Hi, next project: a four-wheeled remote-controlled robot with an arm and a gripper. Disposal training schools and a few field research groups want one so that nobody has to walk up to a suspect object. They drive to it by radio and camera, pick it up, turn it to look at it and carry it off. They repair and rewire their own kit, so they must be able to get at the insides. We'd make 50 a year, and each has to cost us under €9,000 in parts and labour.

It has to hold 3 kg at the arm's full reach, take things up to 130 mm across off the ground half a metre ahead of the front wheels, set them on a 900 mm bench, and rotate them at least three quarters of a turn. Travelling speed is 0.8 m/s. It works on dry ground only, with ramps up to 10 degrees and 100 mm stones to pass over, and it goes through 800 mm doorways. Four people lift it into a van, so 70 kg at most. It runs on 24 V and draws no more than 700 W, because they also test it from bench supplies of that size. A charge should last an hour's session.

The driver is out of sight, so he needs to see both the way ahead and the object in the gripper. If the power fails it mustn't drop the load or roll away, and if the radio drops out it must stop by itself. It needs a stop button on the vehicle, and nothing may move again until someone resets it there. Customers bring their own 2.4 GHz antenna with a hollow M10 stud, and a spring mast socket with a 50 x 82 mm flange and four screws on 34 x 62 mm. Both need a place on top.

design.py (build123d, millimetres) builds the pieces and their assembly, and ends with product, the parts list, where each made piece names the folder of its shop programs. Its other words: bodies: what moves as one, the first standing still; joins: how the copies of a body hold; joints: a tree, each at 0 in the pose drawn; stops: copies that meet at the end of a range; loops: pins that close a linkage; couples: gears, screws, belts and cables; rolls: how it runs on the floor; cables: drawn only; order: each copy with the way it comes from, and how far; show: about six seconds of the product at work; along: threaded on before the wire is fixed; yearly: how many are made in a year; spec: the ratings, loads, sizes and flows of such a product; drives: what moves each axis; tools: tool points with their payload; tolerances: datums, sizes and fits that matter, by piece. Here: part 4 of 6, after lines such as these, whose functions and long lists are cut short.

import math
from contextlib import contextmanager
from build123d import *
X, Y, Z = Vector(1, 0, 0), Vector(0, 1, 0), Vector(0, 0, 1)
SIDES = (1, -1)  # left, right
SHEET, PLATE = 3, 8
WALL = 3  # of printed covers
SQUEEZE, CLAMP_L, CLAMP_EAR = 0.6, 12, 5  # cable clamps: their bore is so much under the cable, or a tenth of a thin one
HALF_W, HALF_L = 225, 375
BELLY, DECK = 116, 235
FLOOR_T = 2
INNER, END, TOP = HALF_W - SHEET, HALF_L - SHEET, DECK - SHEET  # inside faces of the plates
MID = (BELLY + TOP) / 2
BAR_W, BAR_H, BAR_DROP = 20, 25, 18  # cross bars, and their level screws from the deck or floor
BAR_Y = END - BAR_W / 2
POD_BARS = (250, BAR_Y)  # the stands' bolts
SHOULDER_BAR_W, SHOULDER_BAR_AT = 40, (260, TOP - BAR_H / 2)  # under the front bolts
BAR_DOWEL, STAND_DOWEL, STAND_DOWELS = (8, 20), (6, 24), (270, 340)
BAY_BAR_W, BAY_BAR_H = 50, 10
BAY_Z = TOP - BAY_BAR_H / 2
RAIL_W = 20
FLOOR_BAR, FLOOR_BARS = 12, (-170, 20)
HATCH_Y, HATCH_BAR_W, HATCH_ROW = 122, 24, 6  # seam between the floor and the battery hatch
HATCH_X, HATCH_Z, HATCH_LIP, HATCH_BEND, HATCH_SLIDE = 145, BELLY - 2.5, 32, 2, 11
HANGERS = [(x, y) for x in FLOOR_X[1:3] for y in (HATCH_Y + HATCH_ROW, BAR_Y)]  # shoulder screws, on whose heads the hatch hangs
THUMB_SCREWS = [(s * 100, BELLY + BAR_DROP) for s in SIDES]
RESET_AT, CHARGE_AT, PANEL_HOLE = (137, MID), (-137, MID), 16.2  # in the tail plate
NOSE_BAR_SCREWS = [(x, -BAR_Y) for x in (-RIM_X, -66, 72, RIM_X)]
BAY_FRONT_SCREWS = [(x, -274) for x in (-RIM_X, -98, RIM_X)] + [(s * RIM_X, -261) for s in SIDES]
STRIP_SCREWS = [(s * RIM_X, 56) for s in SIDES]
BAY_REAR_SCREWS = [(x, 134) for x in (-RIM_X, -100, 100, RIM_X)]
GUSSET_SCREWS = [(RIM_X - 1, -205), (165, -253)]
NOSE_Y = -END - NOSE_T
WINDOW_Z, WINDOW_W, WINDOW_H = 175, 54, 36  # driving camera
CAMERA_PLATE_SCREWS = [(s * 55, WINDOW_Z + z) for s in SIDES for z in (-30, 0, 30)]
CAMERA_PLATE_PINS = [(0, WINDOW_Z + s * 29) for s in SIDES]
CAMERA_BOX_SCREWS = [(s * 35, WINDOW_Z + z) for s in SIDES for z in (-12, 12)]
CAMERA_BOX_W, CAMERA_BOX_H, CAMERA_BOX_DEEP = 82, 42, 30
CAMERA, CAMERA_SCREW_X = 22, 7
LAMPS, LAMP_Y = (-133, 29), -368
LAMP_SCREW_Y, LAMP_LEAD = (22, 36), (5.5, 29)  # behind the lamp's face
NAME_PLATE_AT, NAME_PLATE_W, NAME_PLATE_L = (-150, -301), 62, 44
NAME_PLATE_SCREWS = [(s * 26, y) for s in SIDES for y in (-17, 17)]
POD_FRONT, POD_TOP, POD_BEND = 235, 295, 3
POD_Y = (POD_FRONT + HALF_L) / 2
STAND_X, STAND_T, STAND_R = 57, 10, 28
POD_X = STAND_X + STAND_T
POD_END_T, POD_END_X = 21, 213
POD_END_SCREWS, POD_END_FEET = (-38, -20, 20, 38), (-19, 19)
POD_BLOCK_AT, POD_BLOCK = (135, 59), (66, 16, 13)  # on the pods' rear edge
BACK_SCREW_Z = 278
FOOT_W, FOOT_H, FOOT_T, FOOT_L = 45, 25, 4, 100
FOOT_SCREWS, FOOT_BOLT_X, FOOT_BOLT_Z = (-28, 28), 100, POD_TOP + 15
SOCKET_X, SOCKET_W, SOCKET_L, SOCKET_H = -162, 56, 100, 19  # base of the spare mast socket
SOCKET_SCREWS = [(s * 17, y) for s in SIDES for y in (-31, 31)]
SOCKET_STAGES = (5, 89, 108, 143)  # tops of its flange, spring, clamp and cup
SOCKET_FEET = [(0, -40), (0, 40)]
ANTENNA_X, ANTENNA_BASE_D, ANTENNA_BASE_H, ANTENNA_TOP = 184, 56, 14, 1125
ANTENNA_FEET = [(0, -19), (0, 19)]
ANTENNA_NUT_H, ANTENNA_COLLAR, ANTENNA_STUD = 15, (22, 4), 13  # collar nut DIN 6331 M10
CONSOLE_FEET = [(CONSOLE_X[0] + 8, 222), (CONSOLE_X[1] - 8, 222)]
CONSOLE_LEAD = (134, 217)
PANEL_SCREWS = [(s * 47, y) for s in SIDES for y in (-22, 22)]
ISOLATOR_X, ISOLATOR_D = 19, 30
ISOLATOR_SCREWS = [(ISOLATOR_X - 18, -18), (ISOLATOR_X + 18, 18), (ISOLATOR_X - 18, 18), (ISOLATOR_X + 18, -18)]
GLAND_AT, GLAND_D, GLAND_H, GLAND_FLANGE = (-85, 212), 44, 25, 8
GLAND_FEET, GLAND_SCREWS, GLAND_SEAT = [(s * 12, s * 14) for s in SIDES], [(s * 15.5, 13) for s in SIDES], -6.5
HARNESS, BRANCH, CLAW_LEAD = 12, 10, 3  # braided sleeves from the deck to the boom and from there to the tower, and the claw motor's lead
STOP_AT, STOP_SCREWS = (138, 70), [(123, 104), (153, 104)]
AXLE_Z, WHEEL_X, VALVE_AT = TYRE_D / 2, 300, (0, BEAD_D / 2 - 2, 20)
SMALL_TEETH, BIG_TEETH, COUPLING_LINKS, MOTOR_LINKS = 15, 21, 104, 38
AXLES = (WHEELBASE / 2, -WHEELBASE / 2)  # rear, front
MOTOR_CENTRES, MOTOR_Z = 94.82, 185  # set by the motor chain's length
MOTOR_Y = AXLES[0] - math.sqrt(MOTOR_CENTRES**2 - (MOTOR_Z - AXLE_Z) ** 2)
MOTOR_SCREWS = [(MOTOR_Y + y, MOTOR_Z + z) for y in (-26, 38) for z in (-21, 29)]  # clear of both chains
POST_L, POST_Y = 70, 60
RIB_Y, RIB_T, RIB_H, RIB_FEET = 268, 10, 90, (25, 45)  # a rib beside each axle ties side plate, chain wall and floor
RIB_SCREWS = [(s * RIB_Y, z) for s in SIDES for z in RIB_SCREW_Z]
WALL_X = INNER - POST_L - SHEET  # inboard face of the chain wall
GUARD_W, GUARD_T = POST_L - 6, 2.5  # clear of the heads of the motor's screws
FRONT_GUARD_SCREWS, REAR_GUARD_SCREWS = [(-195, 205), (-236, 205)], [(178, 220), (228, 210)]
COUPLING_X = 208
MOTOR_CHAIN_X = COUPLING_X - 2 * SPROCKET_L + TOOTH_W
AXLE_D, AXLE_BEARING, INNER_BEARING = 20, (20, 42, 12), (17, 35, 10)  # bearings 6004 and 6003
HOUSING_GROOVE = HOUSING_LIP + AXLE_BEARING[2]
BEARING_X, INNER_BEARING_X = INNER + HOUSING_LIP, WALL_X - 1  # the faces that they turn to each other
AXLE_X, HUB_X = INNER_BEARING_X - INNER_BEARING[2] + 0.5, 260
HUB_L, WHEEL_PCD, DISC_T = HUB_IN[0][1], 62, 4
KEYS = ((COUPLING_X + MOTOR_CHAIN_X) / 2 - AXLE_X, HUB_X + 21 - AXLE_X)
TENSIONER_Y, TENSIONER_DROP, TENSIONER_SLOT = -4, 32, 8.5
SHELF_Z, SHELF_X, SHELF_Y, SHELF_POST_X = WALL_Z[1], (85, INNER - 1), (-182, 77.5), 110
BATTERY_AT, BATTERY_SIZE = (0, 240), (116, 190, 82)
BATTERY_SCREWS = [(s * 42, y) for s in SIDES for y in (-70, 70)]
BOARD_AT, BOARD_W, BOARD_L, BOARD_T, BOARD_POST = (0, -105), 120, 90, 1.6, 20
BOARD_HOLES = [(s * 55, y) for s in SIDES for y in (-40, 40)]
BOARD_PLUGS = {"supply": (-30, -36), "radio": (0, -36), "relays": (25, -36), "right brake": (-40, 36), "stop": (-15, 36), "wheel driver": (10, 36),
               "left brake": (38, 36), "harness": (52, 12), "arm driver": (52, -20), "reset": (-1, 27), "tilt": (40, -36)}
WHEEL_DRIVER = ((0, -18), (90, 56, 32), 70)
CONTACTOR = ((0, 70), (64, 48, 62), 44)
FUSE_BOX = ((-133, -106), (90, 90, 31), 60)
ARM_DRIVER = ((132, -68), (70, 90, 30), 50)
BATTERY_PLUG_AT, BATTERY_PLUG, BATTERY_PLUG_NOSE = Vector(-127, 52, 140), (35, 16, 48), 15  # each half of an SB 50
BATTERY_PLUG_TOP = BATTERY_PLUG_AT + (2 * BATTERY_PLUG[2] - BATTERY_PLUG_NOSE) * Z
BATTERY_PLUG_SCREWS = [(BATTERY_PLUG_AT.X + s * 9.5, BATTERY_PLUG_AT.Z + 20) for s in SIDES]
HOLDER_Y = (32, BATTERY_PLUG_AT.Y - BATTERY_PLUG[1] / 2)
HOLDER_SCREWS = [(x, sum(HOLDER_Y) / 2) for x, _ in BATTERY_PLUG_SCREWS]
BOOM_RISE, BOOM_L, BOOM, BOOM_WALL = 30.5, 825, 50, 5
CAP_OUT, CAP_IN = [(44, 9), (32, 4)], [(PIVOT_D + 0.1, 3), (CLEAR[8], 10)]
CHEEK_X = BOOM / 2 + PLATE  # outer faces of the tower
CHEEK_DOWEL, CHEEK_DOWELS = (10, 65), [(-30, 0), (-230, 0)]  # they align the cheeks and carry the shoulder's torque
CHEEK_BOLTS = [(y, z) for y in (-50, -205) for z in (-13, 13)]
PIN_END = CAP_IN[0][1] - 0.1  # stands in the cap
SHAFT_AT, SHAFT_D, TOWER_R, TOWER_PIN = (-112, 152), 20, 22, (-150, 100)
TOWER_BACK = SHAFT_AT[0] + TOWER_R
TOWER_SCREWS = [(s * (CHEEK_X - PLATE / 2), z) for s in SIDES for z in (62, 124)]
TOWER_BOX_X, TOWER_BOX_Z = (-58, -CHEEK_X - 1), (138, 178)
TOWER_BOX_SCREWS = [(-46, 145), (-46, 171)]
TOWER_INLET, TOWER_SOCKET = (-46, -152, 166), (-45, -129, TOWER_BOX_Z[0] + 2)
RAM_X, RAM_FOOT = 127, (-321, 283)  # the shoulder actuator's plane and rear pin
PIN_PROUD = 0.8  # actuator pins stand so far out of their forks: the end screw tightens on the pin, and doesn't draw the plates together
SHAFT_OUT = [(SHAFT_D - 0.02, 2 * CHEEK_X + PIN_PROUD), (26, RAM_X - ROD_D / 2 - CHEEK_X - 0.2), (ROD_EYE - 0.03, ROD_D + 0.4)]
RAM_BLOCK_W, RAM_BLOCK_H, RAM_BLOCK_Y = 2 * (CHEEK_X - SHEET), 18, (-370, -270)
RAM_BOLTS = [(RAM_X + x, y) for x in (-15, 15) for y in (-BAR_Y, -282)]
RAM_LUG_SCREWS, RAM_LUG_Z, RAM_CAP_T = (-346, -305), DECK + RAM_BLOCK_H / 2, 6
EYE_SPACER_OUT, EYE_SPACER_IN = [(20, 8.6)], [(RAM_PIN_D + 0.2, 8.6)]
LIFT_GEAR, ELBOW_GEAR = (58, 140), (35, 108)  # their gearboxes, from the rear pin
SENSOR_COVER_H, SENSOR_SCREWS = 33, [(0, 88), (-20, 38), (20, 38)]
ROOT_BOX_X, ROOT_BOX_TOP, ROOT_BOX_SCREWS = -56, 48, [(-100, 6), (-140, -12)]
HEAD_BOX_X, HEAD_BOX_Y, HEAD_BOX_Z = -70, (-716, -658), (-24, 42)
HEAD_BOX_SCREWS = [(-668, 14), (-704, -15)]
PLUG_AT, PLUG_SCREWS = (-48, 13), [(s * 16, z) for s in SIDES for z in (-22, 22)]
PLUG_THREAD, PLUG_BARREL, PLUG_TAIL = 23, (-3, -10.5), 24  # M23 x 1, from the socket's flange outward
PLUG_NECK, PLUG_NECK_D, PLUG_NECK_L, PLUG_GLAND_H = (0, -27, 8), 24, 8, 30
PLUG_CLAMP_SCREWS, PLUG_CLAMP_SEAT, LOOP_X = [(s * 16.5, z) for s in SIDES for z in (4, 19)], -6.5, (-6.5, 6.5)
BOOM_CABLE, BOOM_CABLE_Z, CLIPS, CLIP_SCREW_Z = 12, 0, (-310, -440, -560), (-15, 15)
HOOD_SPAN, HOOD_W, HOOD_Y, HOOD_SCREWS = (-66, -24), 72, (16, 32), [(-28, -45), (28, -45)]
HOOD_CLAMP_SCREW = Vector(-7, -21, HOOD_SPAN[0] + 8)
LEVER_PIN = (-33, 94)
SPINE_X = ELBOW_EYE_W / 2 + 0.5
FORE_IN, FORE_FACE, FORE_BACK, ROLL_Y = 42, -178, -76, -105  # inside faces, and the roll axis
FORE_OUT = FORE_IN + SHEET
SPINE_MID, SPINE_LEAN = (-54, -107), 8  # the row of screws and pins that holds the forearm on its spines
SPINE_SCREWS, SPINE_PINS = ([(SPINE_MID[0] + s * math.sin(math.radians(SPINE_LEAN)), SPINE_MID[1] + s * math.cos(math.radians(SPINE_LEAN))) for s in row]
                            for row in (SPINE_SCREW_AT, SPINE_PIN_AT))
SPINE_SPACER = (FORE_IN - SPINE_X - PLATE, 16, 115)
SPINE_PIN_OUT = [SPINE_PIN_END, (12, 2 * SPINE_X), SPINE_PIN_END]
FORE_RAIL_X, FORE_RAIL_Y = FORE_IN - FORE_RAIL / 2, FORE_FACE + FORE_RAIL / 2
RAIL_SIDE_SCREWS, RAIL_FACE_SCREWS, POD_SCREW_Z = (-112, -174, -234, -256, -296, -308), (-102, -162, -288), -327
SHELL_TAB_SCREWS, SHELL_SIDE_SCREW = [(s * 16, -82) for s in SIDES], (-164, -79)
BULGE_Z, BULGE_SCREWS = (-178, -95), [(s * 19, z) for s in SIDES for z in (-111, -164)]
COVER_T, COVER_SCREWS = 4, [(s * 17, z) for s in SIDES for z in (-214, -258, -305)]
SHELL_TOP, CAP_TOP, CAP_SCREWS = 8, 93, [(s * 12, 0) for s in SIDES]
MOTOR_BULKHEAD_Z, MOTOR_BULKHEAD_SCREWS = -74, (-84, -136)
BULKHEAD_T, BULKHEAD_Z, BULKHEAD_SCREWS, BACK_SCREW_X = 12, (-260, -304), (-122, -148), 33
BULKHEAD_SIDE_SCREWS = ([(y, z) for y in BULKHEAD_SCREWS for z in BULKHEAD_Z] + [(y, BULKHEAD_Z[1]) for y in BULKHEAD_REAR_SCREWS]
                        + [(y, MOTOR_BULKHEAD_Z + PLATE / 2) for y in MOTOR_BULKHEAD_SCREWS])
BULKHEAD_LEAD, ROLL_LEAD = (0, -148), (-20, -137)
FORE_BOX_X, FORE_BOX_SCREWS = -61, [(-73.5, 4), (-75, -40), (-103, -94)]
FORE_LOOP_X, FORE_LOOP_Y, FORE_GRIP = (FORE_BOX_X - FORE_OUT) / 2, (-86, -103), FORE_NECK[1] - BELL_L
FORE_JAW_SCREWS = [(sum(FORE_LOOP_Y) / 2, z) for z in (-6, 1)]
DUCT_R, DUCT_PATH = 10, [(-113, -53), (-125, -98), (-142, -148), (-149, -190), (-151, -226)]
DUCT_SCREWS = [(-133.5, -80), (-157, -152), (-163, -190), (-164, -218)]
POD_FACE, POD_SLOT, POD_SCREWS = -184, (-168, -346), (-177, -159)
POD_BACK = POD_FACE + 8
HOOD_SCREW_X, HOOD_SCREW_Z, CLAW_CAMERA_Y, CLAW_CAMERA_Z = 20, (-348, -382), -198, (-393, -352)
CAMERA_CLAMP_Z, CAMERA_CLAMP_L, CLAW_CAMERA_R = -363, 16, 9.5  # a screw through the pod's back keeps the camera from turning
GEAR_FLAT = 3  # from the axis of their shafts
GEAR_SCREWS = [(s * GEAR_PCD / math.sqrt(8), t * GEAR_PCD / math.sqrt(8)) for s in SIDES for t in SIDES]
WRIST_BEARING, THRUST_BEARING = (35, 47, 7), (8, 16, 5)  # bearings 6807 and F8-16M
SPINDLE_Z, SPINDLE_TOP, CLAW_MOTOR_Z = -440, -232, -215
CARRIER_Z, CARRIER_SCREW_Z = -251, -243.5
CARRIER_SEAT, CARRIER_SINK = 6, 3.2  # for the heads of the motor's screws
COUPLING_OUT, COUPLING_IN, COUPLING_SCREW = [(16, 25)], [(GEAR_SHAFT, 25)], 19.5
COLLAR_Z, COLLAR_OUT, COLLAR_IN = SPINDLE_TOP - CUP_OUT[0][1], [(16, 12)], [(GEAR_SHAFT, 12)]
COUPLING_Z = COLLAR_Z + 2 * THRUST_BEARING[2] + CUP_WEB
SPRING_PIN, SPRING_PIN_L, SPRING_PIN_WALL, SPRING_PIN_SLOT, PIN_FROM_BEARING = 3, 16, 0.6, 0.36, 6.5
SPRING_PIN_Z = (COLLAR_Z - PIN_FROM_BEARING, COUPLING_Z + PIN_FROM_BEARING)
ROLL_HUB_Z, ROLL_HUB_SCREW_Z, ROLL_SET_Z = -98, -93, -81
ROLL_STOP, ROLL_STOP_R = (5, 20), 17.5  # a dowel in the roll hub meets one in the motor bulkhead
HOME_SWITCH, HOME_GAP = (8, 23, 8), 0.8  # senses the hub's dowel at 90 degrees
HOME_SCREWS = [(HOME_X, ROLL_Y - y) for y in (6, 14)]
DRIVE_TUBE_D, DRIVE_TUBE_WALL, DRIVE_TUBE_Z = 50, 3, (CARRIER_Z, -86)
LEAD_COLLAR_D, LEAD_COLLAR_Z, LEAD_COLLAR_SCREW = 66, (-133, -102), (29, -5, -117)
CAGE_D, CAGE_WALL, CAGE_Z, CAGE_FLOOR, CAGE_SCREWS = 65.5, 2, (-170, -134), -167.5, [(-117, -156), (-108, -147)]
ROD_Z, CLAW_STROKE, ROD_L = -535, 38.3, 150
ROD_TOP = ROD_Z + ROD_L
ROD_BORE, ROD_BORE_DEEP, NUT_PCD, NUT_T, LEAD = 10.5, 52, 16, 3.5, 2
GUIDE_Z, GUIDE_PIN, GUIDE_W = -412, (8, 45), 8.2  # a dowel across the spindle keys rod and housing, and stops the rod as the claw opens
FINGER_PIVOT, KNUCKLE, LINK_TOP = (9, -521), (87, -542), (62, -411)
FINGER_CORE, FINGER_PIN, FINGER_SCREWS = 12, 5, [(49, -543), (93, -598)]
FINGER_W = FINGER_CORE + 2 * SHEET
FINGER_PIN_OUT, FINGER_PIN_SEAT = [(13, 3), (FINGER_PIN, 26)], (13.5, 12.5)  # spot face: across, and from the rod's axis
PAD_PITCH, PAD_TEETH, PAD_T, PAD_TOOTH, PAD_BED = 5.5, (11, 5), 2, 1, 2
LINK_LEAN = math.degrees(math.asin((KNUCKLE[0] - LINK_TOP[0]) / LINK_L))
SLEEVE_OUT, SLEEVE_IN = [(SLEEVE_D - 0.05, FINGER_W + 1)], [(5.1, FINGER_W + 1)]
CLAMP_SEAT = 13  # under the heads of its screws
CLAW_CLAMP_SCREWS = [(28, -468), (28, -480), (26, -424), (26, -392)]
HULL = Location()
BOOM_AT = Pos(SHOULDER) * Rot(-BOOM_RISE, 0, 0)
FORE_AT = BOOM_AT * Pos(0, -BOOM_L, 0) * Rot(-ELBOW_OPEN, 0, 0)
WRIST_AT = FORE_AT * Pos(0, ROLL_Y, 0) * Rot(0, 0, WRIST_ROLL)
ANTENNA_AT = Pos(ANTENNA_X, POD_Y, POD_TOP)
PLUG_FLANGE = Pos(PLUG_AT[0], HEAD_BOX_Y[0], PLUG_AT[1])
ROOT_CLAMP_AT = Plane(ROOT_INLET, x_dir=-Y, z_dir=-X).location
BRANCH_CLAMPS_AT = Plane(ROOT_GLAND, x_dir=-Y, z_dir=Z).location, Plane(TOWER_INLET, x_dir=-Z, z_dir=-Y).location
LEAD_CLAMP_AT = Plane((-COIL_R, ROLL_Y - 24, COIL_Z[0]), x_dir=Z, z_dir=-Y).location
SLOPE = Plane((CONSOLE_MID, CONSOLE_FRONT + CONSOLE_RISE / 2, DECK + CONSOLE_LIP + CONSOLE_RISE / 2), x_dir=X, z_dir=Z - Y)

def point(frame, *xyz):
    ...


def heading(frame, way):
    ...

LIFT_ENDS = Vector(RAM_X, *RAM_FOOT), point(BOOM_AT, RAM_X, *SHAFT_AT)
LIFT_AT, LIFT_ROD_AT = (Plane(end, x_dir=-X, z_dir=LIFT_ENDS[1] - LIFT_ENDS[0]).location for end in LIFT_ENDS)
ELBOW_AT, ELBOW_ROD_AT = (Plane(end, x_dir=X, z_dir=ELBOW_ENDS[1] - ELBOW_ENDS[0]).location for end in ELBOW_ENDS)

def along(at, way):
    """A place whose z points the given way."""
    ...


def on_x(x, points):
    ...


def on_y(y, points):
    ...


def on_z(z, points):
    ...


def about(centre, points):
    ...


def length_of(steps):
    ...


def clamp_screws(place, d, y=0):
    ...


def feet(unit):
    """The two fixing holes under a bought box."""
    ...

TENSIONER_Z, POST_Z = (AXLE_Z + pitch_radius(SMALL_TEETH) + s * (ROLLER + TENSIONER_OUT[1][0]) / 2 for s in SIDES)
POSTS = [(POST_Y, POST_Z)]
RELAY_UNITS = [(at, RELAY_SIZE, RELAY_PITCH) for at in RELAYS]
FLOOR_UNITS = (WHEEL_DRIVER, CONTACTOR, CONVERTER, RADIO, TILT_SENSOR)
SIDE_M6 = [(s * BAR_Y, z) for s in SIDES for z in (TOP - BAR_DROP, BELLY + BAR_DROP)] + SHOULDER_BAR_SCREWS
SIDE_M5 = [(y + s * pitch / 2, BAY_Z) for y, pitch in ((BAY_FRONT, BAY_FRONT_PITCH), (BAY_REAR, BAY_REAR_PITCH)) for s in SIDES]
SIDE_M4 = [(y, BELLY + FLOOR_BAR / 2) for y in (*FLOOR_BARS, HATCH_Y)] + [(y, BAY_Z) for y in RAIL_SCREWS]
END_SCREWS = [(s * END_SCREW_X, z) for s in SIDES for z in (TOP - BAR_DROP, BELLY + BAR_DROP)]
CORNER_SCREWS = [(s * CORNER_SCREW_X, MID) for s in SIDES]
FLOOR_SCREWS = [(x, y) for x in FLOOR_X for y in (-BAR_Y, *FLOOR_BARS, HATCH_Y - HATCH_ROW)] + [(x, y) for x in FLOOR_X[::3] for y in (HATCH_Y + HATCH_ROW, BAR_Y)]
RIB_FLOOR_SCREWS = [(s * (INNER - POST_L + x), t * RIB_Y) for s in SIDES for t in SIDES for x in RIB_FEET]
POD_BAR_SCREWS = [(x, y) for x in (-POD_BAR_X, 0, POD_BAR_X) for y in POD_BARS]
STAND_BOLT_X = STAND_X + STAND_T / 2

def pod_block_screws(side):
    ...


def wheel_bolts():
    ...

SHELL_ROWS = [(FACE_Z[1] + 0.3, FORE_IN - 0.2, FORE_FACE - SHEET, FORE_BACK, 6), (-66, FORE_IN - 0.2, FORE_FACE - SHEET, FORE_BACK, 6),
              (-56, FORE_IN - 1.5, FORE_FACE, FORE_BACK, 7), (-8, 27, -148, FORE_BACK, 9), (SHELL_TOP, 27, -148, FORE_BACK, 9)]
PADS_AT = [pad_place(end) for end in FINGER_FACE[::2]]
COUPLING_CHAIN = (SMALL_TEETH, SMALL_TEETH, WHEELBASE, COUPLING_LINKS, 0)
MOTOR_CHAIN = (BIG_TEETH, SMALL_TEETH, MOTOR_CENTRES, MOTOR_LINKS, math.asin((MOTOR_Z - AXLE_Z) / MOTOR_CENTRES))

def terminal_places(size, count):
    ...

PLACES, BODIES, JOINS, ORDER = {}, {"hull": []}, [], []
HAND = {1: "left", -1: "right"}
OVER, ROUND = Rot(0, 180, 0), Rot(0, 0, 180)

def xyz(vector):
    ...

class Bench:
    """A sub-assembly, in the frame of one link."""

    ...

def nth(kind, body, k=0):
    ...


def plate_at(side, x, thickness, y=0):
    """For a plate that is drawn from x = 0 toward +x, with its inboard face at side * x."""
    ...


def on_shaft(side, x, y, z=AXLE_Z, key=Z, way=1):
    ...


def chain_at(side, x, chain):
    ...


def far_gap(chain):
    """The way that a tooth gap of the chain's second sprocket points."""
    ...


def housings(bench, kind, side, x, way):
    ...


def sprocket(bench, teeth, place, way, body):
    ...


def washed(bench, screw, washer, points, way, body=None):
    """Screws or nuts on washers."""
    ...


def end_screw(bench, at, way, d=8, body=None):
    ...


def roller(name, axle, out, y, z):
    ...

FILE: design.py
def drive_side(side):
    hand, out = HAND[side], side * X
    bench, wheels = Bench(f"{hand} side"), [f"{hand} rear wheel", f"{hand} front wheel"]
    bench.put("Side plate", plate_at(side, INNER, SHEET))
    housings(bench, "Bearing housing", side, INNER, 1)
    for y, wheel, key in zip(AXLES, wheels, WHEEL_KEYS):
        axle, place = Bench(f"axle of the {wheel}"), on_shaft(side, AXLE_X, y, key=key)
        shaft, = axle.put("Axle", place, body=wheel)
        axle.bearing("6004", on_shaft(side, BEARING_X, y), -out, wheel, shaft, travel=120)
        JOINS.append([*axle.put("Shaft circlip", on_shaft(side, BEARING_X, y, way=-1), way=-out, travel=120, body=wheel), shaft, "snap"])
        bench.fit(axle, out, 150)
        JOINS.append([*bench.put("Bore circlip", on_shaft(side, INNER + HOUSING_GROOVE, y), way=out), f"Bearing housing-{len(PLACES['Axle'])}", "snap"])
        bench.put("Key", *[place * Pos(0, 0, z) for z in KEYS], way=key, body=wheel)
        sprocket(bench, SMALL_TEETH, on_shaft(side, COUPLING_X, y, key=key, way=-1), -out, wheel)
    sprocket(bench, BIG_TEETH, on_shaft(side, MOTOR_CHAIN_X, AXLES[0]), -out, wheels[0])
    bench.fit(roller(f"{hand} wall post", "Wall post", out, *POSTS[0]), -out, 100)
    bench.screws("Screw M6x12", on_x(side * HALF_W, POSTS), out)
    bench.put("Coupling chain", chain_at(side, COUPLING_X, COUPLING_CHAIN), way=None)
    bench.put("Tie rib", *[plate_at(side, INNER - POST_L, POST_L, s * RIB_Y) for s in SIDES], way=-out)
    bench.screws("Screw M5x16", on_x(side * HALF_W, RIB_SCREWS), out)

    wall = Bench(f"{hand} chain wall")
    wall.put("Chain wall", plate_at(side, WALL_X, SHEET))
    housings(wall, "Inner housing", side, WALL_X + SHEET, -1)
    bench.fit(wall, -out, 100)
    for y, wheel in zip(AXLES, wheels):  # the bearings centre the wall before it is screwed fast
        bench.bearing("6003", on_shaft(side, INNER_BEARING_X, y, way=-1), -out, wheel, nth("Axle", wheel))
        washed(bench, "Screw M8x16", "Thick washer M8", [(side * (INNER_BEARING_X - INNER_BEARING[2]), y, AXLE_Z)], -out, wheel)
    bench.screws("Screw M5x16", on_x(side * WALL_X, RIB_SCREWS), -out)
    bench.screws("Screw M6x12", on_x(side * WALL_X, POSTS), -out)

    bench.fit(roller(f"{hand} tensioner", "Tensioner sleeve", out, TENSIONER_Y, TENSIONER_Z), Z, 60)
    bench.put("Carriage bolt", on_shaft(side, WALL_X, TENSIONER_Y, TENSIONER_Z, way=-1), way=-out)
    washed(bench, "Lock nut M8", "Plain washer M8", [(side * HALF_W, TENSIONER_Y, TENSIONER_Z)], out)

    motor, rotor, key = Bench(f"{hand} motor"), f"{hand} motor shaft", far_gap(MOTOR_CHAIN)
    motor.step([motor.copy(f"{hand.capitalize()} drive motor", on_shaft(side, WALL_X, MOTOR_Y, MOTOR_Z, -Z)),
                motor.copy(f"{hand.capitalize()} drive shaft", on_shaft(side, WALL_X, MOTOR_Y, MOTOR_Z, key), rotor)])
    sprocket(motor, SMALL_TEETH, on_shaft(side, MOTOR_CHAIN_X, MOTOR_Y, MOTOR_Z, key), out, rotor)
    bench.fit(motor, -out, 100)
    bench.put("Motor chain", chain_at(side, MOTOR_CHAIN_X, MOTOR_CHAIN), way=None)
    washed(bench, "Screw M6x16", "Plain washer M6", on_x(side * (WALL_X + SHEET), MOTOR_SCREWS), out)
    for kind in ("Front guard", "Rear guard"):
        bench.put(kind, plate_at(side, INNER - GUARD_W, GUARD_W), travel=120)
    bench.screws("Tapping screw 2.9x9.5", on_x(side * HALF_W, FRONT_GUARD_SCREWS + REAR_GUARD_SCREWS), out)
    return bench


def units(bench, z, named):
    """Bought boxes, screwed from below to the 2 mm plate whose underside is at z."""
    for kind, unit in named:
        bench.put(kind, (*unit[0], z + FLOOR_T))
    bench.screws("Screw M4x8", on_z(z, [hole for _, unit in named for hole in feet(unit)]), -Z)


def lower_hull(robot):
    below = BELLY - FLOOR_T
    robot.put("Floor", (0, 0, below))
    robot.put("Sill bar", *[Pos(0, s * BAR_Y, BELLY) * OVER for s in SIDES])
    robot.put("Floor bar", *[(0, y, BELLY + FLOOR_BAR / 2) for y in FLOOR_BARS])
    robot.put("Hatch bar", (0, HATCH_Y, BELLY + FLOOR_BAR / 2))
    robot.screws("Screw M4x10", on_z(below, FLOOR_SCREWS), -Z)
    units(robot, below, list(zip(("Wheel driver", "Contactor", "Converter", "Radio", "Tilt sensor"), FLOOR_UNITS)))
    posts = about(BOARD_AT, BOARD_HOLES)
    robot.screws("Board post", on_z(BELLY, posts), Z)
    robot.screws("Screw M3x8", on_z(below, posts), -Z)
    robot.put("Control board", (*BOARD_AT, BELLY + BOARD_POST))
    robot.screws("Screw M3x6", on_z(BELLY + BOARD_POST + BOARD_T, posts), Z)
    for side in SIDES:
        robot.fit(drive_side(side), side * X)
        robot.screws("Screw M6x16", on_x(side * HALF_W, [p for p in SIDE_M6 if p[1] < MID]), side * X)
        robot.screws("Screw M4x10", on_x(side * HALF_W, [p for p in SIDE_M4 if p[1] < MID]), side * X)
    robot.screws("Screw M4x10", on_z(below, RIB_FLOOR_SCREWS), -Z)
    for side, named in ((1, [("Arm driver", ARM_DRIVER)]), (-1, [("Fuse box", FUSE_BOX), *[("Relay", unit) for unit in RELAY_UNITS]])):
        posts = [(side * SHELF_POST_X, y) for y in FLOOR_BARS]
        robot.screws("Shelf post", on_z(BELLY + FLOOR_BAR, posts), Z)
        shelf_ = Bench(f"{HAND[side]} shelf")
        shelf_.put(f"{HAND[side].capitalize()} shelf", (0, 0, SHELF_Z))
        units(shelf_, SHELF_Z, named)
        if side < 0:
            shelf_.put("Plug holder", way=-Z)
            shelf_.screws("Tapping screw 2.9x9.5", on_z(SHELF_Z + FLOOR_T, HOLDER_SCREWS), Z)
            shelf_.step([shelf_.copy("Battery socket", BATTERY_PLUG_AT), shelf_.copy("Battery plug", Pos(BATTERY_PLUG_TOP) * Rot(180, 0, 0))], Y)
            shelf_.screws("Tapping screw 2.9x22", on_y(HOLDER_Y[1] + BATTERY_PLUG[1], BATTERY_PLUG_SCREWS), Y)
        robot.fit(shelf_)
        robot.screws("Screw M4x8", on_z(SHELF_Z + FLOOR_T, posts), Z)


def pod_bench(side):
    high = POD_TOP - DECK
    bench = Bench(f"{HAND[side]} pod", frame=Pos(0, POD_Y, DECK) * (HULL if side > 0 else ROUND))
    bench.put(f"{HAND[side].capitalize()} pod")
    bench.put("Pod end", way=X)
    bench.screws("Tapping screw 4.2x13", [(POD_END_X, y, high) for y in POD_END_SCREWS], Z)
    bench.put("Foot", (POD_X, 0, high))
    bench.screws("Screw M5x16", [(FOOT_BOLT_X, y, high + FOOT_T) for y in FOOT_SCREWS], Z)
    bench.screws("Lock nut M5", [(FOOT_BOLT_X, y, high - SHEET) for y in FOOT_SCREWS], -Z)
    bench.put("Pod block", Pos(POD_BLOCK_AT[0], side * POD_BLOCK_AT[1], high) * (HULL if side > 0 else ROUND))
    bench.screws("Tapping screw 2.9x9.5", on_z(high - SHEET, pod_block_screws(side)), -Z)
    stand = bench.put("Stand", bench.frame.inverse() * plate_at(side, STAND_X, STAND_T), way=-X)
    bench.pressed("Dowel 6x24", [(STAND_BOLT_X, side * (y - POD_Y), STAND_DOWEL[1] / 2) for y in STAND_DOWELS], -Z, stand)
    bench.screws("Screw M5x12", [(POD_X + FOOT_T, y, FOOT_BOLT_Z - DECK) for y in FOOT_SCREWS], X)
    if side > 0:
        base = Bench("antenna base", frame=ANTENNA_AT)
        base.put("Antenna base")
        base.put("Collar nut", way=-Z)
        bench.fit(base)
        bench.screws("Tapping screw 4.2x13", on_z(high - SHEET, about((ANTENNA_X, 0), ANTENNA_FEET)), -Z)
    else:
        bench.put("Socket base", (-SOCKET_X, 0, high))
        bench.screws("Tapping screw 4.2x13", on_z(high - SHEET, about((-SOCKET_X, 0), SOCKET_FEET)), -Z)
    return bench


def rear_deck():
    deck = Bench("rear deck")
    deck.put("Rear deck", (0, 0, TOP))
    deck.put("Pod bar", (0, BAR_Y, TOP), way=-Z)
    deck.put("Shoulder bar", way=-Z)
    deck.put("Rear bay bar", (0, 0, TOP), way=-Z)
    deck.screws("Screw M4x10", on_z(DECK, BAY_REAR_SCREWS + POD_BAR_SCREWS), Z)
    for side in SIDES:
        deck.fit(pod_bench(side))
        deck.screws("Cap screw M6x45", [(side * STAND_BOLT_X, y, TOP - BAR_H) for y in POD_BARS], -Z)
        deck.screws("Tapping screw 4.2x13", [(side * POD_END_X, POD_Y + y, TOP) for y in POD_END_FEET], -Z)
    deck.put("Back plate", (0, HALF_L, 0), way=Y)
    deck.screws("Screw M4x10", [(s * STAND_BOLT_X, HALF_L, BACK_SCREW_Z) for s in SIDES], Y)
    deck.put("Grommet", (ANTENNA_X, POD_Y, TOP), way=-Z)
    deck.put("Big grommet", (*CONSOLE_LEAD, TOP), way=-Z)
    deck.put("Console")
    deck.screws("Tapping screw 4.2x13", on_z(TOP, CONSOLE_FEET), -Z)
    panel = Bench("console panel", frame=SLOPE.location)
    panel.put("Console panel")
    panel.step([panel.copy(kind, (ISOLATOR_X, 0, SHEET)) for kind in ("Isolator", "Isolator knob")])
    panel.screws("Screw M3x6", on_z(SHEET + 3, ISOLATOR_SCREWS), Z)
    deck.fit(panel, SLOPE.z_dir, 100)
    deck.screws("Tapping screw 2.9x9.5", [SLOPE.from_local_coords((x, y, SHEET)) for x, y in PANEL_SCREWS], SLOPE.z_dir)
    deck.put("Stop bracket", (0, 0, TOP))
    deck.screws("Screw M4x10", on_z(DECK, STOP_SCREWS), Z)
    deck.step([deck.copy(kind, (*STOP_AT, DECK)) for kind in ("Stop button", "Stop head")])
    deck.screws("Stop nut", [(*STOP_AT, TOP)], -Z)
    return deck


def ram_lug(bench, side):
    bench.put("Ram lug", Pos(RAM_X, 0, 0) * plate_at(side, RAM_BLOCK_W / 2, SHEET), way=X if side > 0 else Z, travel=30)


def lug_screws(bench, side):
    bench.screws("Screw M6x16", [(RAM_X + side * CHEEK_X, y, RAM_LUG_Z) for y in RAM_LUG_SCREWS], side * X)


def front_deck():
    deck, under = Bench("front deck"), TOP - BAY_BAR_H
    deck.put("Front deck", (0, 0, TOP))
    deck.put("Nose bar", (0, -BAR_Y, TOP), way=-Z)
    deck.put("Front bay bar", (0, 0, TOP), way=-Z)
    deck.put("Bay rail", *[Pos(s * (INNER - RAIL_W / 2), 0, BAY_Z) * (HULL if s > 0 else OVER) for s in SIDES], way=-Z)
    deck.screws("Screw M4x10", on_z(DECK, NOSE_BAR_SCREWS + BAY_FRONT_SCREWS), Z)
    washed(deck, "Screw M4x10", "Washer M4", on_z(DECK, STRIP_SCREWS), Z)
    deck.put("Gusset", (0, 0, under - SHEET), Pos(0, 0, under) * OVER, way=-Z)
    deck.screws("Screw M4x10", [(s * x, y, under - SHEET) for s in SIDES for x, y in GUSSET_SCREWS], -Z)
    base, = deck.put("Ram block", (RAM_X, 0, DECK))
    deck.screws("Cap screw M6x40", on_z(TOP - BAR_H, [p for p in RAM_BOLTS if p[1] == -BAR_Y]), -Z)
    deck.screws("Cap screw M6x25", on_z(under, [p for p in RAM_BOLTS if p[1] != -BAR_Y]), -Z)
    JOINS.append([*deck.put("Ram cap", (RAM_X, RAM_BLOCK_Y[0], DECK), way=-Y), base, "glue"])
    ram_lug(deck, -1)
    lug_screws(deck, -1)
    for x in LAMPS:
        lamp = deck.put("Lamp housing", (x, LAMP_Y, DECK)) + deck.put("Lamp bar", (x, LAMP_Y, DECK), way=-Y)
        JOINS.append([*lamp, "glue"])
        deck.screws("Tapping screw 2.9x9.5", [(x, LAMP_Y + y, TOP) for y in LAMP_SCREW_Y], -Z)
    deck.put("Name plate", (*NAME_PLATE_AT, DECK))
    deck.screws("Screw M3x6", on_z(DECK + 1, about(NAME_PLATE_AT, NAME_PLATE_SCREWS)), Z)
    return deck


def nose():
    bench, face, back = Bench("nose"), NOSE_Y - SHEET, NOSE_Y + CAMERA_BOX_DEEP
    bench.put("Camera box", (0, NOSE_Y, WINDOW_Z))
    bench.put("Nose camera", (0, back - WALL, WINDOW_Z), way=-Y)
    bench.screws("Screw M3x8", [(s * CAMERA_SCREW_X, back, WINDOW_Z) for s in SIDES], Y)
    bench.put("Camera plate", (0, NOSE_Y, 0), way=-Y)
    bench.screws("Tapping screw 2.9x9.5", on_y(face, CAMERA_BOX_SCREWS), -Y)
    bench.put("Nose plate", (0, -END, 0), way=Y)
    bench.screws("Screw M4x8", on_y(face, CAMERA_PLATE_SCREWS), -Y)
    bench.screws("Screw M3x6", on_y(face, CAMERA_PLATE_PINS), -Y)
    return bench


def tail():
    bench = Bench("tail")
    bench.put("Tail plate", (0, HALF_L, 0))
    for kind, nut, at in (("Reset button", "Reset nut", RESET_AT), ("Charge socket", "Charge nut", CHARGE_AT)):
        bench.screws(kind, on_y(HALF_L, [at]), Y)
        bench.screws(nut, on_y(END, [at]), -Y)
    return bench


def upper_hull(robot):
    robot.fit(rear_deck())
    robot.fit(front_deck())
    for side in SIDES:
        robot.pressed("Bar dowel", on_x(side * (HALF_W - BAR_DOWEL[1]), [SHOULDER_BAR_AT]), side * X, ["Shoulder bar-1"])
        robot.screws("Screw M6x16", on_x(side * HALF_W, [p for p in SIDE_M6 if p[1] > MID]), side * X)
        robot.screws("Screw M5x12", on_x(side * HALF_W, SIDE_M5), side * X)
        robot.screws("Screw M4x10", on_x(side * HALF_W, [p for p in SIDE_M4 if p[1] > MID]), side * X)
    for plate, way, turned, face, length in ((nose, -Y, HULL, NOSE_Y, 19), (tail, Y, ROUND, HALF_L, 16)):
        robot.put("Corner cover", *[Pos(0, 0, MID) * turned * flipped for flipped in (HULL, OVER)], way=way)
        robot.fit(plate(), way, 100)
        robot.screws("Screw M6x16", on_y(face, END_SCREWS), way)
        robot.screws(f"Tapping screw 6.3x{length}", on_y(face, CORNER_SCREWS), way)
    for side in SIDES:
        for y, end, key in zip(AXLES, ("rear", "front"), WHEEL_KEYS):
            wheel, out, middle = f"{HAND[side]} {end} wheel", side * X, on_shaft(side, WHEEL_X, y, key=key)
            robot.put("Wheel hub", on_shaft(side, HUB_X, y, key=key), way=out, body=wheel)
            end_screw(robot, (side * (HUB_X + HUB_L), y, AXLE_Z), out, body=wheel)
            robot.step([robot.copy(kind, middle, wheel) for kind in ("Tyre", "Rim", "Valve")], out, 200)
            robot.screws("Wheel bolt", [point(middle, u, v, DISC_T / 2) for u, v in wheel_bolts()], out, wheel)


def bush(bench, plate, at, way):
    JOINS.append([*bench.screws("Bush", [at], way), plate, "press"])


def cable_clamp(bench, kind, place, d):
    bench.put(kind, place, way=heading(place, Y), travel=30)
    bench.screws("Tapping screw 2.9x13", clamp_screws(place, d, CLAMP_EAR), heading(place, Y))


def boom():
    bench, right, cheeks = Bench("boom", "boom", BOOM_AT), -BOOM / 2, []
    bench.put("Boom")
    for side in SIDES:
        cheeks += bench.put("Tower cheek", plate_at(side, BOOM / 2, PLATE), way=side * X)
        bush(bench, cheeks[-1], (side * CHEEK_X, 0, 0), side * X)
    bench.pressed("Dowel 10x65", on_x(-CHEEK_DOWEL[1] / 2, CHEEK_DOWELS), X, cheeks)
    bench.screws("Cross shaft", [(CHEEK_X - SHAFT_OUT[0][1], *SHAFT_AT)], X)
    bench.screws("Cap screw M6x75", on_x(-CHEEK_X, CHEEK_BOLTS), -X)
    bench.screws("Lock nut M6", on_x(CHEEK_X, CHEEK_BOLTS), X)
    end_screw(bench, (-CHEEK_X - PIN_PROUD, *SHAFT_AT), -X)
    bench.put("Tower plate", (0, TOWER_BACK + SHEET, 0), way=Y)
    bench.screws("Screw M4x10", on_y(TOWER_BACK + SHEET, TOWER_SCREWS), Y)
    box, socket = Bench("tower box", "boom", BOOM_AT), Pos(TOWER_SOCKET) * OVER
    box.put("Tower box")
    box.put("Elbow socket", socket, way=[12 * Z, 40 * X])
    box.screws("Socket nut", [(*TOWER_SOCKET[:2], TOWER_BOX_Z[0])], -Z)
    cable_clamp(box, "Branch clamp", BRANCH_CLAMPS_AT[1], BRANCH)
    bench.fit(box, -X, 100)
    bench.screws("Tapping screw 2.9x9.5", on_y(TOWER_BACK + SHEET, TOWER_BOX_SCREWS), Y)
    bench.put("Elbow plug", socket, way=-Z, travel=30)
    box = Bench("root box", "boom", BOOM_AT)  # like the tower box, it takes the finished loom from its open side
    box.put("Root box")
    cable_clamp(box, "Branch clamp", BRANCH_CLAMPS_AT[0], BRANCH)
    bench.fit(box, -X, 100)
    bench.screws("Screw M4x30", on_x(ROOT_BOX_X, ROOT_BOX_SCREWS), -X)
    cable_clamp(bench, "Harness clamp", ROOT_CLAMP_AT, HARNESS)
    bench.put("Cable clip", *[(right, y, BOOM_CABLE_Z) for y in CLIPS], way=-X)
    bench.screws("Screw M3x8", [(right - 4, y, z) for y in CLIPS for z in CLIP_SCREW_Z], -X)
    bench.put("Head box", way=-X)
    bench.screws("Cap screw M3x45", on_x(HEAD_BOX_X + 4, HEAD_BOX_SCREWS), -X)
    bench.put("Harness socket", PLUG_FLANGE, way=-Y)
    bench.screws("Tapping screw 2.9x9.5", on_y(HEAD_BOX_Y[0] + PLUG_BARREL[0], about(PLUG_AT, PLUG_SCREWS)), -Y)
    return bench


def elbow_loops():
    """The end of the forearm's loom: it comes with the forearm, and is plugged in once the elbow is pinned."""
    bench, neck = Bench("harness plug", "boom", BOOM_AT), PLUG_FLANGE * Pos(PLUG_NECK)
    plug, = bench.put("Harness plug", PLUG_FLANGE)
    bench.put("Plug gland", neck)
    JOINS.append([*bench.put("Plug clamp", neck, way=-Y), plug, "clamp"])
    bench.screws("Tapping screw 2.9x13", [point(neck, at) for at in on_y(PLUG_CLAMP_SEAT, PLUG_CLAMP_SCREWS)], -Y)
    return bench


def deck_gland(robot):
    """It is closed round the harness once the boom stands and the plugs have gone down through the deck."""
    bench = Bench("deck gland", frame=Pos(*GLAND_AT, DECK))
    bench.put("Deck gland")
    bench.put("Deck clamp", way=-Y)
    bench.screws("Tapping screw 2.9x13", on_y(GLAND_SEAT, GLAND_SCREWS), -Y)
    robot.fit(bench, [10 * Z, -100 * X])
    robot.screws("Cap screw M3x12", on_z(DECK + GLAND_FLANGE, about(GLAND_AT, GLAND_FEET)), Z)


def pivot(bench, kind, y, half, body):
    """A pin along x, between two caps."""
    bench.put(kind, along((-half - PIN_END, y, 0), X), way=-X, travel=2 * half + 20, body=body)
    for side in SIDES:
        bench.screws("Pivot cap", [(side * half, y, 0)], side * X, body)
        bench.screws("Screw M8x25", [(side * (half + length_of(CAP_OUT)), y, 0)], side * X, body)


def pinned(bench, kind, place, z):
    """A hub on the lead screw's plain end."""
    hub, = bench.put(kind, place, way=heading(place, Z), travel=150, body="lead screw")
    bench.pressed("Spring pin", [(SPRING_PIN_L / 2, 0, z)], X, (hub, "Lead screw-1"), "lead screw")


def thrust_bearing(bench, place):
    bench.step([bench.copy("Thrust shaft washer", place, "lead screw"), bench.copy("Thrust housing washer", place)], -Z, 160)


def wrist():
    """The spindle with both motors, between the bulkheads of the forearm."""
    bench, still = Bench("wrist", "wrist", WRIST_AT), WRIST_AT.inverse() * FORE_AT
    spindle, = bench.put("Spindle", (0, 0, SPINDLE_Z))
    for z, way, turned in zip(BULKHEAD_Z, (Z, -Z), (OVER, HULL)):
        bulkhead = Bench(f"bulkhead at {-z}", "forearm", FORE_AT * Pos(0, 0, z) * turned)
        seat, = bulkhead.put("Bearing bulkhead")
        bulkhead.bearing("6807", Pos(0, ROLL_Y, BULKHEAD_T / 2 - WRIST_BEARING[2]), Z, "wrist", spindle, seat)
        bench.fit(bulkhead, way, 200)

    screw = Bench("lead screw", "wrist", WRIST_AT)
    screw.put("Lead screw", body="lead screw")
    pinned(screw, "Coupling", Pos(0, 0, COUPLING_Z), SPRING_PIN_Z[1])
    thrust_bearing(screw, Pos(0, 0, COUPLING_Z - THRUST_BEARING[2]))
    screw.put("Thrust cup", (0, 0, COLLAR_Z), way=-Z, travel=180)
    thrust_bearing(screw, Pos(0, 0, COLLAR_Z + THRUST_BEARING[2]) * OVER)
    pinned(screw, "Thrust collar", Pos(0, 0, COLLAR_Z) * OVER, SPRING_PIN_Z[0])
    bench.fit(screw, Z, 200)

    carrier = Bench("claw motor", "wrist", WRIST_AT)
    carrier.put("Motor carrier", (0, 0, CARRIER_Z))
    carrier.step([carrier.copy("Claw motor", Pos(0, 0, CLAW_MOTOR_Z) * ROUND), carrier.copy("Claw motor shaft", (0, 0, CLAW_MOTOR_Z), "lead screw")])
    carrier.screws("Cap screw M3x20", on_z(SPINDLE_TOP + CARRIER_SINK, GEAR_SCREWS), -Z)
    bench.fit(carrier, Z, 100)
    bench.screws("Set screw M4x5", [(0, -GEAR_FLAT - 5, COUPLING_Z + COUPLING_SCREW)], -Y, "lead screw")
    bench.put("Drive tube", travel=200)
    cage = Bench("lead cage", "forearm", FORE_AT)
    cage.put("Lead cage")
    cable_clamp(cage, "Lead clamp", LEAD_CLAMP_AT, CLAW_LEAD)
    bench.fit(cage, Z, 120)
    halves = bench.put("Lead collar", way=-Y) + bench.put("Lead collar", ROUND, way=Y)
    JOINS.append([halves[0], "Drive tube-1", "clamp"])
    for side in SIDES:
        x, seat, z = LEAD_COLLAR_SCREW
        bench.screws("Tapping screw 2.9x13", [(-side * x, side * seat, z)], -side * Y)

    roll = Bench("roll motor", "forearm", WRIST_AT)
    face = Pos(0, 0, MOTOR_BULKHEAD_Z + PLATE)
    plate = roll.put("Motor bulkhead", still * Pos(0, 0, MOTOR_BULKHEAD_Z))
    roll.pressed("Dowel 5x20", [point(still, 0, ROLL_Y - ROLL_STOP_R, MOTOR_BULKHEAD_Z + PLATE)], -Z, plate)
    roll.put("Home switch", still * Pos(0, 0, MOTOR_BULKHEAD_Z), way=-Z)
    roll.screws("Screw M3x16", [point(still, at) for at in on_z(MOTOR_BULKHEAD_Z - HOME_SWITCH[2], HOME_SCREWS)], -Z)
    roll.put("Long grommet", still * Pos(*ROLL_LEAD, MOTOR_BULKHEAD_Z))
    roll.step([roll.copy("Roll motor", still * Pos(0, ROLL_Y, 0) * face), roll.copy("Roll motor shaft", face * Rot(0, 0, 90), "wrist")])
    roll.screws("Cap screw M3x12", [point(still, x, ROLL_Y + y, MOTOR_BULKHEAD_Z) for x, y in GEAR_SCREWS], -Z)
    hub = Bench("roll hub", "wrist", WRIST_AT)
    hub.pressed("Dowel 5x20", [(0, ROLL_STOP_R, ROLL_HUB_Z)], Z, hub.put("Roll hub", (0, 0, ROLL_HUB_Z)))
    roll.fit(hub, -Z, 100)
    roll.screws("Set screw M6x6", [(GEAR_FLAT + 6, 0, ROLL_SET_Z)], X, "wrist")
    bench.fit(roll, Z, 100)
    for side in SIDES:
        bench.screws("Screw M4x16", [(side * DRIVE_TUBE_D / 2, 0, CARRIER_SCREW_Z)], side * X)
        bench.screws("Screw M4x12", [(side * DRIVE_TUBE_D / 2, 0, ROLL_HUB_SCREW_Z)], side * X)
    claw(bench)
    return bench


def bolt(bench, d, length, points, half, side):
    """Through a finger or its links, with the head in front on either side."""
    bench.screws(f"Screw M{d}x{length}", on_y(-side * half, points), -side * Y)
    bench.screws(f"Lock nut M{d}", on_y(side * half, points), side * Y)


def claw(bench):
    rod = Bench("push rod", "push rod", WRIST_AT)
    push_rod, = rod.put("Push rod", (0, 0, ROD_Z))
    rod.put("Lead nut", (0, 0, ROD_TOP))
    rod.screws("Cap screw M3x8", [(s * NUT_PCD / 2, 0, ROD_TOP + NUT_T) for s in SIDES], Z)
    bench.fit(rod, -Z, 150)
    bench.screws("Dowel 8x45", [(0, -GUIDE_PIN[1] / 2, GUIDE_Z)], Y)  # the housing keeps it in
    halves = bench.put("Claw housing", way=-Y) + bench.put("Claw housing", ROUND, way=Y)
    JOINS.append([halves[0], "Spindle-1", "clamp"])
    for side in SIDES:
        bench.screws("Tapping screw 2.9x22", [(side * x, side * CLAMP_SEAT, z) for x, z in CLAW_CLAMP_SCREWS], side * Y)
    for side, turned in zip(SIDES, (HULL, ROUND)):
        finger = Bench(f"{HAND[side]} finger", f"{HAND[side]} finger", WRIST_AT * turned)
        core, = finger.put("Finger core")
        finger.put("Finger cheek", (0, -FINGER_CORE / 2, 0), way=-Y)
        finger.put("Finger cheek", (0, FINGER_W / 2, 0), way=Y)
        bolt(finger, 4, 25, FINGER_SCREWS, FINGER_W / 2, side)
        for place in PADS_AT:
            JOINS.append([*finger.put("Finger pad", place * Pos(0, 0, PAD_BED), way=heading(place, Z), travel=10), core, "glue"])
        bench.fit(finger, side * X, 100)
        head = (side * FINGER_PIVOT[0], -side * (FINGER_PIN_SEAT[1] + FINGER_PIN_OUT[0][1]), FINGER_PIVOT[1])
        JOINS.append([*bench.put("Finger pin", along(head, side * Y), way=-side * Y, body="push rod"), push_rod, "press"])
        links, half = Bench(None, f"{HAND[side]} links", WRIST_AT * turned), SLEEVE_OUT[0][1] / 2
        links.steps = bench.steps
        links.screws("Link sleeve", on_y(half, [LINK_TOP, KNUCKLE]), -Y)
        for s in SIDES:
            links.put("Link", Pos(LINK_TOP[0], s * (half + SHEET / 2), LINK_TOP[1]) * Rot(0, -LINK_LEAN, 0), way=s * Y)
        bolt(links, 5, 35, [LINK_TOP, KNUCKLE], half + SHEET, side)


def spines():
    bench, row = Bench("spines", "forearm", FORE_AT), Pos(0, *SPINE_MID) * Rot(-SPINE_LEAN, 0, 0)
    for side in SIDES:
        spine, = bench.put("Spine", plate_at(side, SPINE_X, PLATE), way=side * X)
        bush(bench, spine, (side * (SPINE_X + PLATE), 0, 0), side * X)
        if side > 0:
            bench.screws("Spine pin", on_x(length_of(SPINE_PIN_OUT) / 2, SPINE_PINS), -X)
        bench.put("Spine spacer", row * plate_at(side, SPINE_X + PLATE, SPINE_SPACER[0]), way=side * X)
    return bench

def forearm():
    bench, face = Bench("forearm", "forearm", FORE_AT), FORE_FACE - SHEET
    bench.fit(wrist())
    for side in SIDES:
        wall, out = Bench(f"forearm's {HAND[side]} side", "forearm", FORE_AT), side * X
        wall.put("Forearm side", plate_at(side, FORE_IN, SHEET))
        wall.put("Forearm rail", (side * FORE_RAIL_X, FORE_RAIL_Y, 0), way=-out)
        wall.screws("Screw M4x10", [(side * FORE_OUT, FORE_RAIL_Y, z) for z in RAIL_SIDE_SCREWS], out)
        bench.fit(wall, out, 100)
        bench.screws("Screw M4x10", on_x(side * FORE_OUT, BULKHEAD_SIDE_SCREWS), out)
        bench.screws("Tapping screw 2.9x9.5", on_x(side * FORE_OUT, CAGE_SCREWS), out)
        if side > 0:
            bench.fit(spines(), -X, 150)
        bench.screws("Screw M5x35", on_x(side * FORE_OUT, SPINE_SCREWS), out)
    bench.put("Forearm back", (0, FORE_BACK + SHEET, 0), way=Y)
    bench.screws("Screw M4x10", [(s * BACK_SCREW_X, FORE_BACK + SHEET, z) for s in SIDES for z in BULKHEAD_Z], Y)
    bench.put("Face plate", (0, FORE_FACE, 0), way=-Y)
    bench.screws("Screw M4x10", [(s * FORE_RAIL_X, face, z) for s in SIDES for z in RAIL_FACE_SCREWS], -Y)
    bench.put("Taper shell", travel=200)
    bench.screws("Tapping screw 4.2x13", on_y(face, SHELL_TAB_SCREWS), -Y)
    bench.put("Top cap")
    bench.screws("Tapping screw 2.9x9.5", on_y(SHELL_ROWS[-1][2], CAP_SCREWS), -Y)
    bench.put("Bulge cover", (0, face, 0), way=-Y)
    bench.screws("Screw M3x6", on_y(face - WALL, BULGE_SCREWS), -Y)
    bench.put("Face cover", (0, face, 0), way=-Y)
    bench.screws("Screw M3x8", on_y(face - COVER_T, COVER_SCREWS), -Y)
    bench.screws("Duct grommet", on_x(-FORE_IN, DUCT_PATH[-1:]), -X)
    box = Bench("forearm box", "forearm", FORE_AT)
    box.put("Forearm box")
    box.put("Forearm jaw", way=X)
    box.screws("Tapping screw 2.9x9.5", on_x(FORE_LOOP_X + 4, FORE_JAW_SCREWS), X)
    bench.fit(box, -X, 100)
    bench.screws("Screw M3x20", on_x(FORE_BOX_X, FORE_BOX_SCREWS[:2]), -X)
    bench.put("Duct", (-FORE_OUT, 0, 0), way=-X)
    bench.screws("Screw M3x8", on_x(-FORE_OUT - 5, FORE_BOX_SCREWS[2:]) + on_x(-FORE_OUT - 4, DUCT_SCREWS), -X)

    camera = Bench("claw camera", "forearm", FORE_AT)
    camera.put("Camera pod")
    camera.put("Upper hood", way=-Y)
    camera.put("Claw camera", (0, CLAW_CAMERA_Y, CLAW_CAMERA_Z[0]), way=-Z)
    camera.put("Lower hood", way=-Z)
    camera.screws("Tapping screw 4.2x19", [(s * HOOD_SCREW_X, POD_BACK, z) for s in SIDES for z in HOOD_SCREW_Z], Y)
    camera.screws("Tapping screw 2.9x16", [(0, CLAW_CAMERA_Y + CLAW_CAMERA_R + CAMERA_CLAMP_L, CAMERA_CLAMP_Z)], Y)
    bench.fit(camera, -Y, 100)
    bench.screws("Screw M4x12", [(s * FORE_RAIL_X, POD_FACE, POD_SCREW_Z) for s in SIDES], -Y)
    for side in SIDES:
        bench.screws("Tapping screw 4.2x13", on_x(side * FORE_OUT, [SHELL_SIDE_SCREW] + [(y, POD_SLOT[1]) for y in POD_SCREWS]), side * X)
    return bench


def ram_pin(bench, kind, at, half):
    """Its head is on the left."""
    bench.put(kind, along(Vector(at) + (half + 3) * X, -X), way=X, travel=2 * half + 4)
    end_screw(bench, Vector(at) - (half + PIN_PROUD) * X, -X, 6)


def arm(robot):
    on_boom, on_forearm = Bench(None, "boom", BOOM_AT), Bench(None, "forearm", FORE_AT)
    on_boom.steps = on_forearm.steps = robot.steps
    robot.fit(boom())
    for side in SIDES:
        on_boom.put("Shoulder spacer", along((side * STAND_X, 0, 0), -side * X), body="hull")
    pivot(on_boom, "Shoulder pin", 0, POD_X, "hull")
    deck_gland(robot)

    lift = Bench("shoulder actuator", "lift ram", LIFT_AT)
    lift.step([lift.copy("Lift ram"), lift.copy("Lift rod", LIFT_AT.inverse() * LIFT_ROD_AT, "lift rod")])
    lid = LIFT_GEAR[0] - SENSOR_COVER_H - SHEET
    lift.put("Sensor cover", (0, 0, lid + SHEET), way=-Z)
    lift.put("Sensor lid", (0, 0, lid), way=-Z)
    lift.screws("Cap screw M3x45", on_z(lid, SENSOR_SCREWS), -Z)
    robot.put("Eye spacer", along(LIFT_ENDS[0] - RAM_BLOCK_W / 2 * X, X))
    robot.fit(lift, [40 * X, 500 * Z])
    robot.screws("Eye spacer", [LIFT_ENDS[0] + (RAM_BLOCK_W / 2 - EYE_SPACER_OUT[0][1]) * X], X)
    ram_lug(robot, 1)
    ram_pin(robot, "Ram pin", LIFT_ENDS[0], CHEEK_X)
    lug_screws(robot, 1)  # once the pin has aligned the lugs
    end_screw(on_boom, (CHEEK_X - SHAFT_OUT[0][1] + length_of(SHAFT_OUT), *SHAFT_AT), X)

    on_boom.fit(forearm(), -Y, 200)
    pivot(on_boom, "Elbow pin", -BOOM_L, BOOM / 2, "boom")
    on_boom.fit(elbow_loops(), [-12 * Y, -100 * X])
    ram = Bench("elbow actuator", "elbow rod", ELBOW_ROD_AT)
    rod = ram.step([ram.copy("Elbow ram", ELBOW_ROD_AT.inverse() * ELBOW_AT, "elbow ram"), ram.copy("Elbow rod")])[1]
    JOINS.append([*ram.put("Rod hood"), rod, "clamp"])
    ram.screws("Tapping screw 2.9x16", [HOOD_CLAMP_SCREW], -X)
    ram.put("Hood lid", (0, HOOD_Y[1] + SHEET, 0), way=Y)
    ram.screws("Tapping screw 2.9x9.5", on_y(HOOD_Y[1] + SHEET, HOOD_SCREWS), Y)
    on_boom.fit(ram, Z, 200)
    on_boom.put("Eye spacer", *[along((side * BOOM / 2, *TOWER_PIN), -side * X) for side in SIDES])
    ram_pin(on_boom, "Ram pin", (0, *TOWER_PIN), CHEEK_X)
    ram_pin(on_forearm, "Lever pin", (0, *LEVER_PIN), SPINE_X + PLATE)


def masts(robot):
    top = Pos(SOCKET_X, POD_Y, POD_TOP + SOCKET_H + SHEET)
    robot.put("Socket plate", top * Pos(0, 0, -SHEET))
    robot.step([robot.copy(kind, top) for kind in ("Socket flange", "Socket spring", "Socket clamp", "Socket cup")])
    robot.screws("Tapping screw 4.2x19", [point(top, x, y, SOCKET_STAGES[0]) for x, y in SOCKET_SCREWS], Z)
    robot.step([robot.copy(kind, ANTENNA_AT * Pos(0, 0, ANTENNA_NUT_H)) for kind in ("Antenna spring", "Antenna")])


def battery(robot):
    """It goes in last, from below, and is pushed forward onto the hangers; its leads reach the plug in the bay."""
    hatch = Bench("battery hatch")
    hatch.put("Hatch", (0, 0, HATCH_Z))
    hatch.put("Battery", (*BATTERY_AT, HATCH_Z + FLOOR_T))
    hatch.screws("Screw M4x8", on_z(HATCH_Z, about(BATTERY_AT, BATTERY_SCREWS)), -Z)
    robot.screws("Hanger", on_z(BELLY, HANGERS), -Z)
    robot.fit(hatch, [HATCH_SLIDE * Y, -100 * Z])
    robot.screws("Thumb screw", on_y(HALF_L + FLOOR_T, THUMB_SCREWS), Y)


WHEEL_KEYS = (Z, far_gap(COUPLING_CHAIN))
ROBOT = Bench("robot")
for stage in (lower_hull, upper_hull, arm, masts, battery):
    stage(ROBOT)


def copies(kind, piece):
    return [place * piece for place in PLACES[kind]]


# ================================================================ wiring
# Rails; the pack has seven cells, so "24 V" is 21 to 29.4 V
#   24 V, 50 A    battery with its own fuse, two-pole plug, isolator, fuse box; 6 mm2 leads
#   24 V, 40 A    fuse, first pole of the contactor, wheel driver (2 x 16 A peak)
#   24 V, 15 A    fuse, second pole, arm driver (8 A and 5 A peak) and, by a 3 A fuse on the board, its bridges (0.36 A and 1 A) and the brakes
#   24 V, 3 A     fuse, then the board's own 2 A fuse: its regulator, the stop loop, the home switch and the coils of contactor and relays
#   29.4 V, 4 A   charger, socket in the tail, 5 A fuse in the fuse box; the isolator is on and the stop button pressed meanwhile
#   12 V, 5 A     5 A fuse and converter, ahead of the contactor: radio, both cameras, and the lamps through the two relays
#   5 V, 0.5 A    the board's regulator, good for 72 V behind a suppressor: controller, encoders and tilt sensor
#   Battery, drivers and drive motors have a lead for each pole, with the minus bar in the fuse box; the other leads are multicore
# Loads and inputs
#   drive motors             wheel driver, two 2.5 mm2 leads each
#   their brakes, encoders   the board's brake switch and, through it, the wheel driver; one six-core lead each
#   shoulder actuator        arm driver; one lead with its potentiometer's cores
#   elbow actuator           arm driver; harness, branch, socket in the tower box
#   roll and claw motors     the board's bridges; harness, socket on the head box, plug, elbow loops, duct; each encoder shares its motor's lead
#   home switch              the board, by the same way; it sees the roll hub's dowel, and the wrist is homed on it at each start
#   tilt sensor              an analogue input of the board; one three-core lead
#   claw current             a shunt on the board; the claw is homed against its open stop at 0.67 A, and then stops short of both ends by its encoder
#   cameras                  radio; the nose camera directly, the claw camera through the harness
#   stop button              one contact feeds the board's holding relay, the other the contactor's coil; every drive is cut and the brakes close
#   reset button             pulls the holding relay in; until then nothing restarts, and the controller reads both that relay and the switched rail
# The controller knows the arm's pose from the actuators' potentiometers, and the slope from the tilt sensor. It allows the full 0.82 m/s only
# with the boom no higher and the claw no further out than parked, and on slopes under 8 degrees; else 0.2 m/s and 0.5 m/s2. On a steeper slope
# it won't raise the boom past parked, nor drive further up with it raised. A dead stop with 3 kg is then safe to 16 degrees parked, and to 13 in the worst pose.
# After 0.1 s without radio it stops the arm, ramps the wheels down to rest in 0.4 s, and then lets the brakes close.
# It caps the whole robot at 700 W: it reads the rail's voltage, sets 60 W aside for electronics and brakes, counts each running arm drive at its
# peak current, and sets the wheel driver's supply limit to the rest.
# The arm has two looms without splices, which part at the M23 connector. Each is finished on the bench with its plugs, and laid into the open sides
# of the boxes; its leads run on in sleeves, each of which is held in a clamp at both ends.
CABLES = []


def on(body, frame, *corners):
    return [(body, point(frame, *corner)) for corner in corners]


def in_hull(*corners):
    return on("hull", HULL, *corners)


def cable(d, corners, finish="black rubber"):
    """Runs from corner to corner, and rounds each by the widest arc that fits."""
    bodies, spots = zip(*corners)
    legs = [b - a for a, b in zip(spots, spots[1:])]
    turns = [0] + [math.tan(math.radians(a.get_angle(b)) / 2) for a, b in zip(legs, legs[1:])] + [0]
    radii = [leg.length / (a + b + 1e-9) for leg, a, b in zip(legs, turns, turns[1:])]
    stops = [(bodies[0], spots[0], legs[0])]
    for k in range(1, len(legs)):
        reach = min(radii[k - 1], radii[k]) * turns[k]
        stops += [(bodies[k], spots[k] - legs[k - 1].normalized() * reach, legs[k - 1]), (bodies[k], spots[k] + legs[k].normalized() * reach, legs[k])]
    stops.append((bodies[-1], spots[-1], legs[-1]))
    stops = [stop for stop, after in zip(stops, stops[1:]) if (after[1] - stop[1]).length > 2] + stops[-1:]
    CABLES.append({"d": d, "finish": finish, "through": [[body, xyz(at), xyz(way.normalized())] for body, at, way in stops]})


def terminal(unit, count, k, z):
    return Vector(*unit[0], z + 4) + terminal_places(unit[1], count)[k]


def rising(at, z):
    return [tuple(at), (at.X, at.Y, z)]


def at_contactor(k, z, aside=0):
    return rising(terminal(CONTACTOR, 4, k, BELLY) + aside * X, z)


def at_wheel_driver(k, z):
    return rising(terminal(WHEEL_DRIVER, 6, k, BELLY), z)


def at_board(plug, z):
    return rising(Vector(*BOARD_AT, BELLY + BOARD_POST + BOARD_T) + Vector(BOARD_PLUGS[plug]), z)
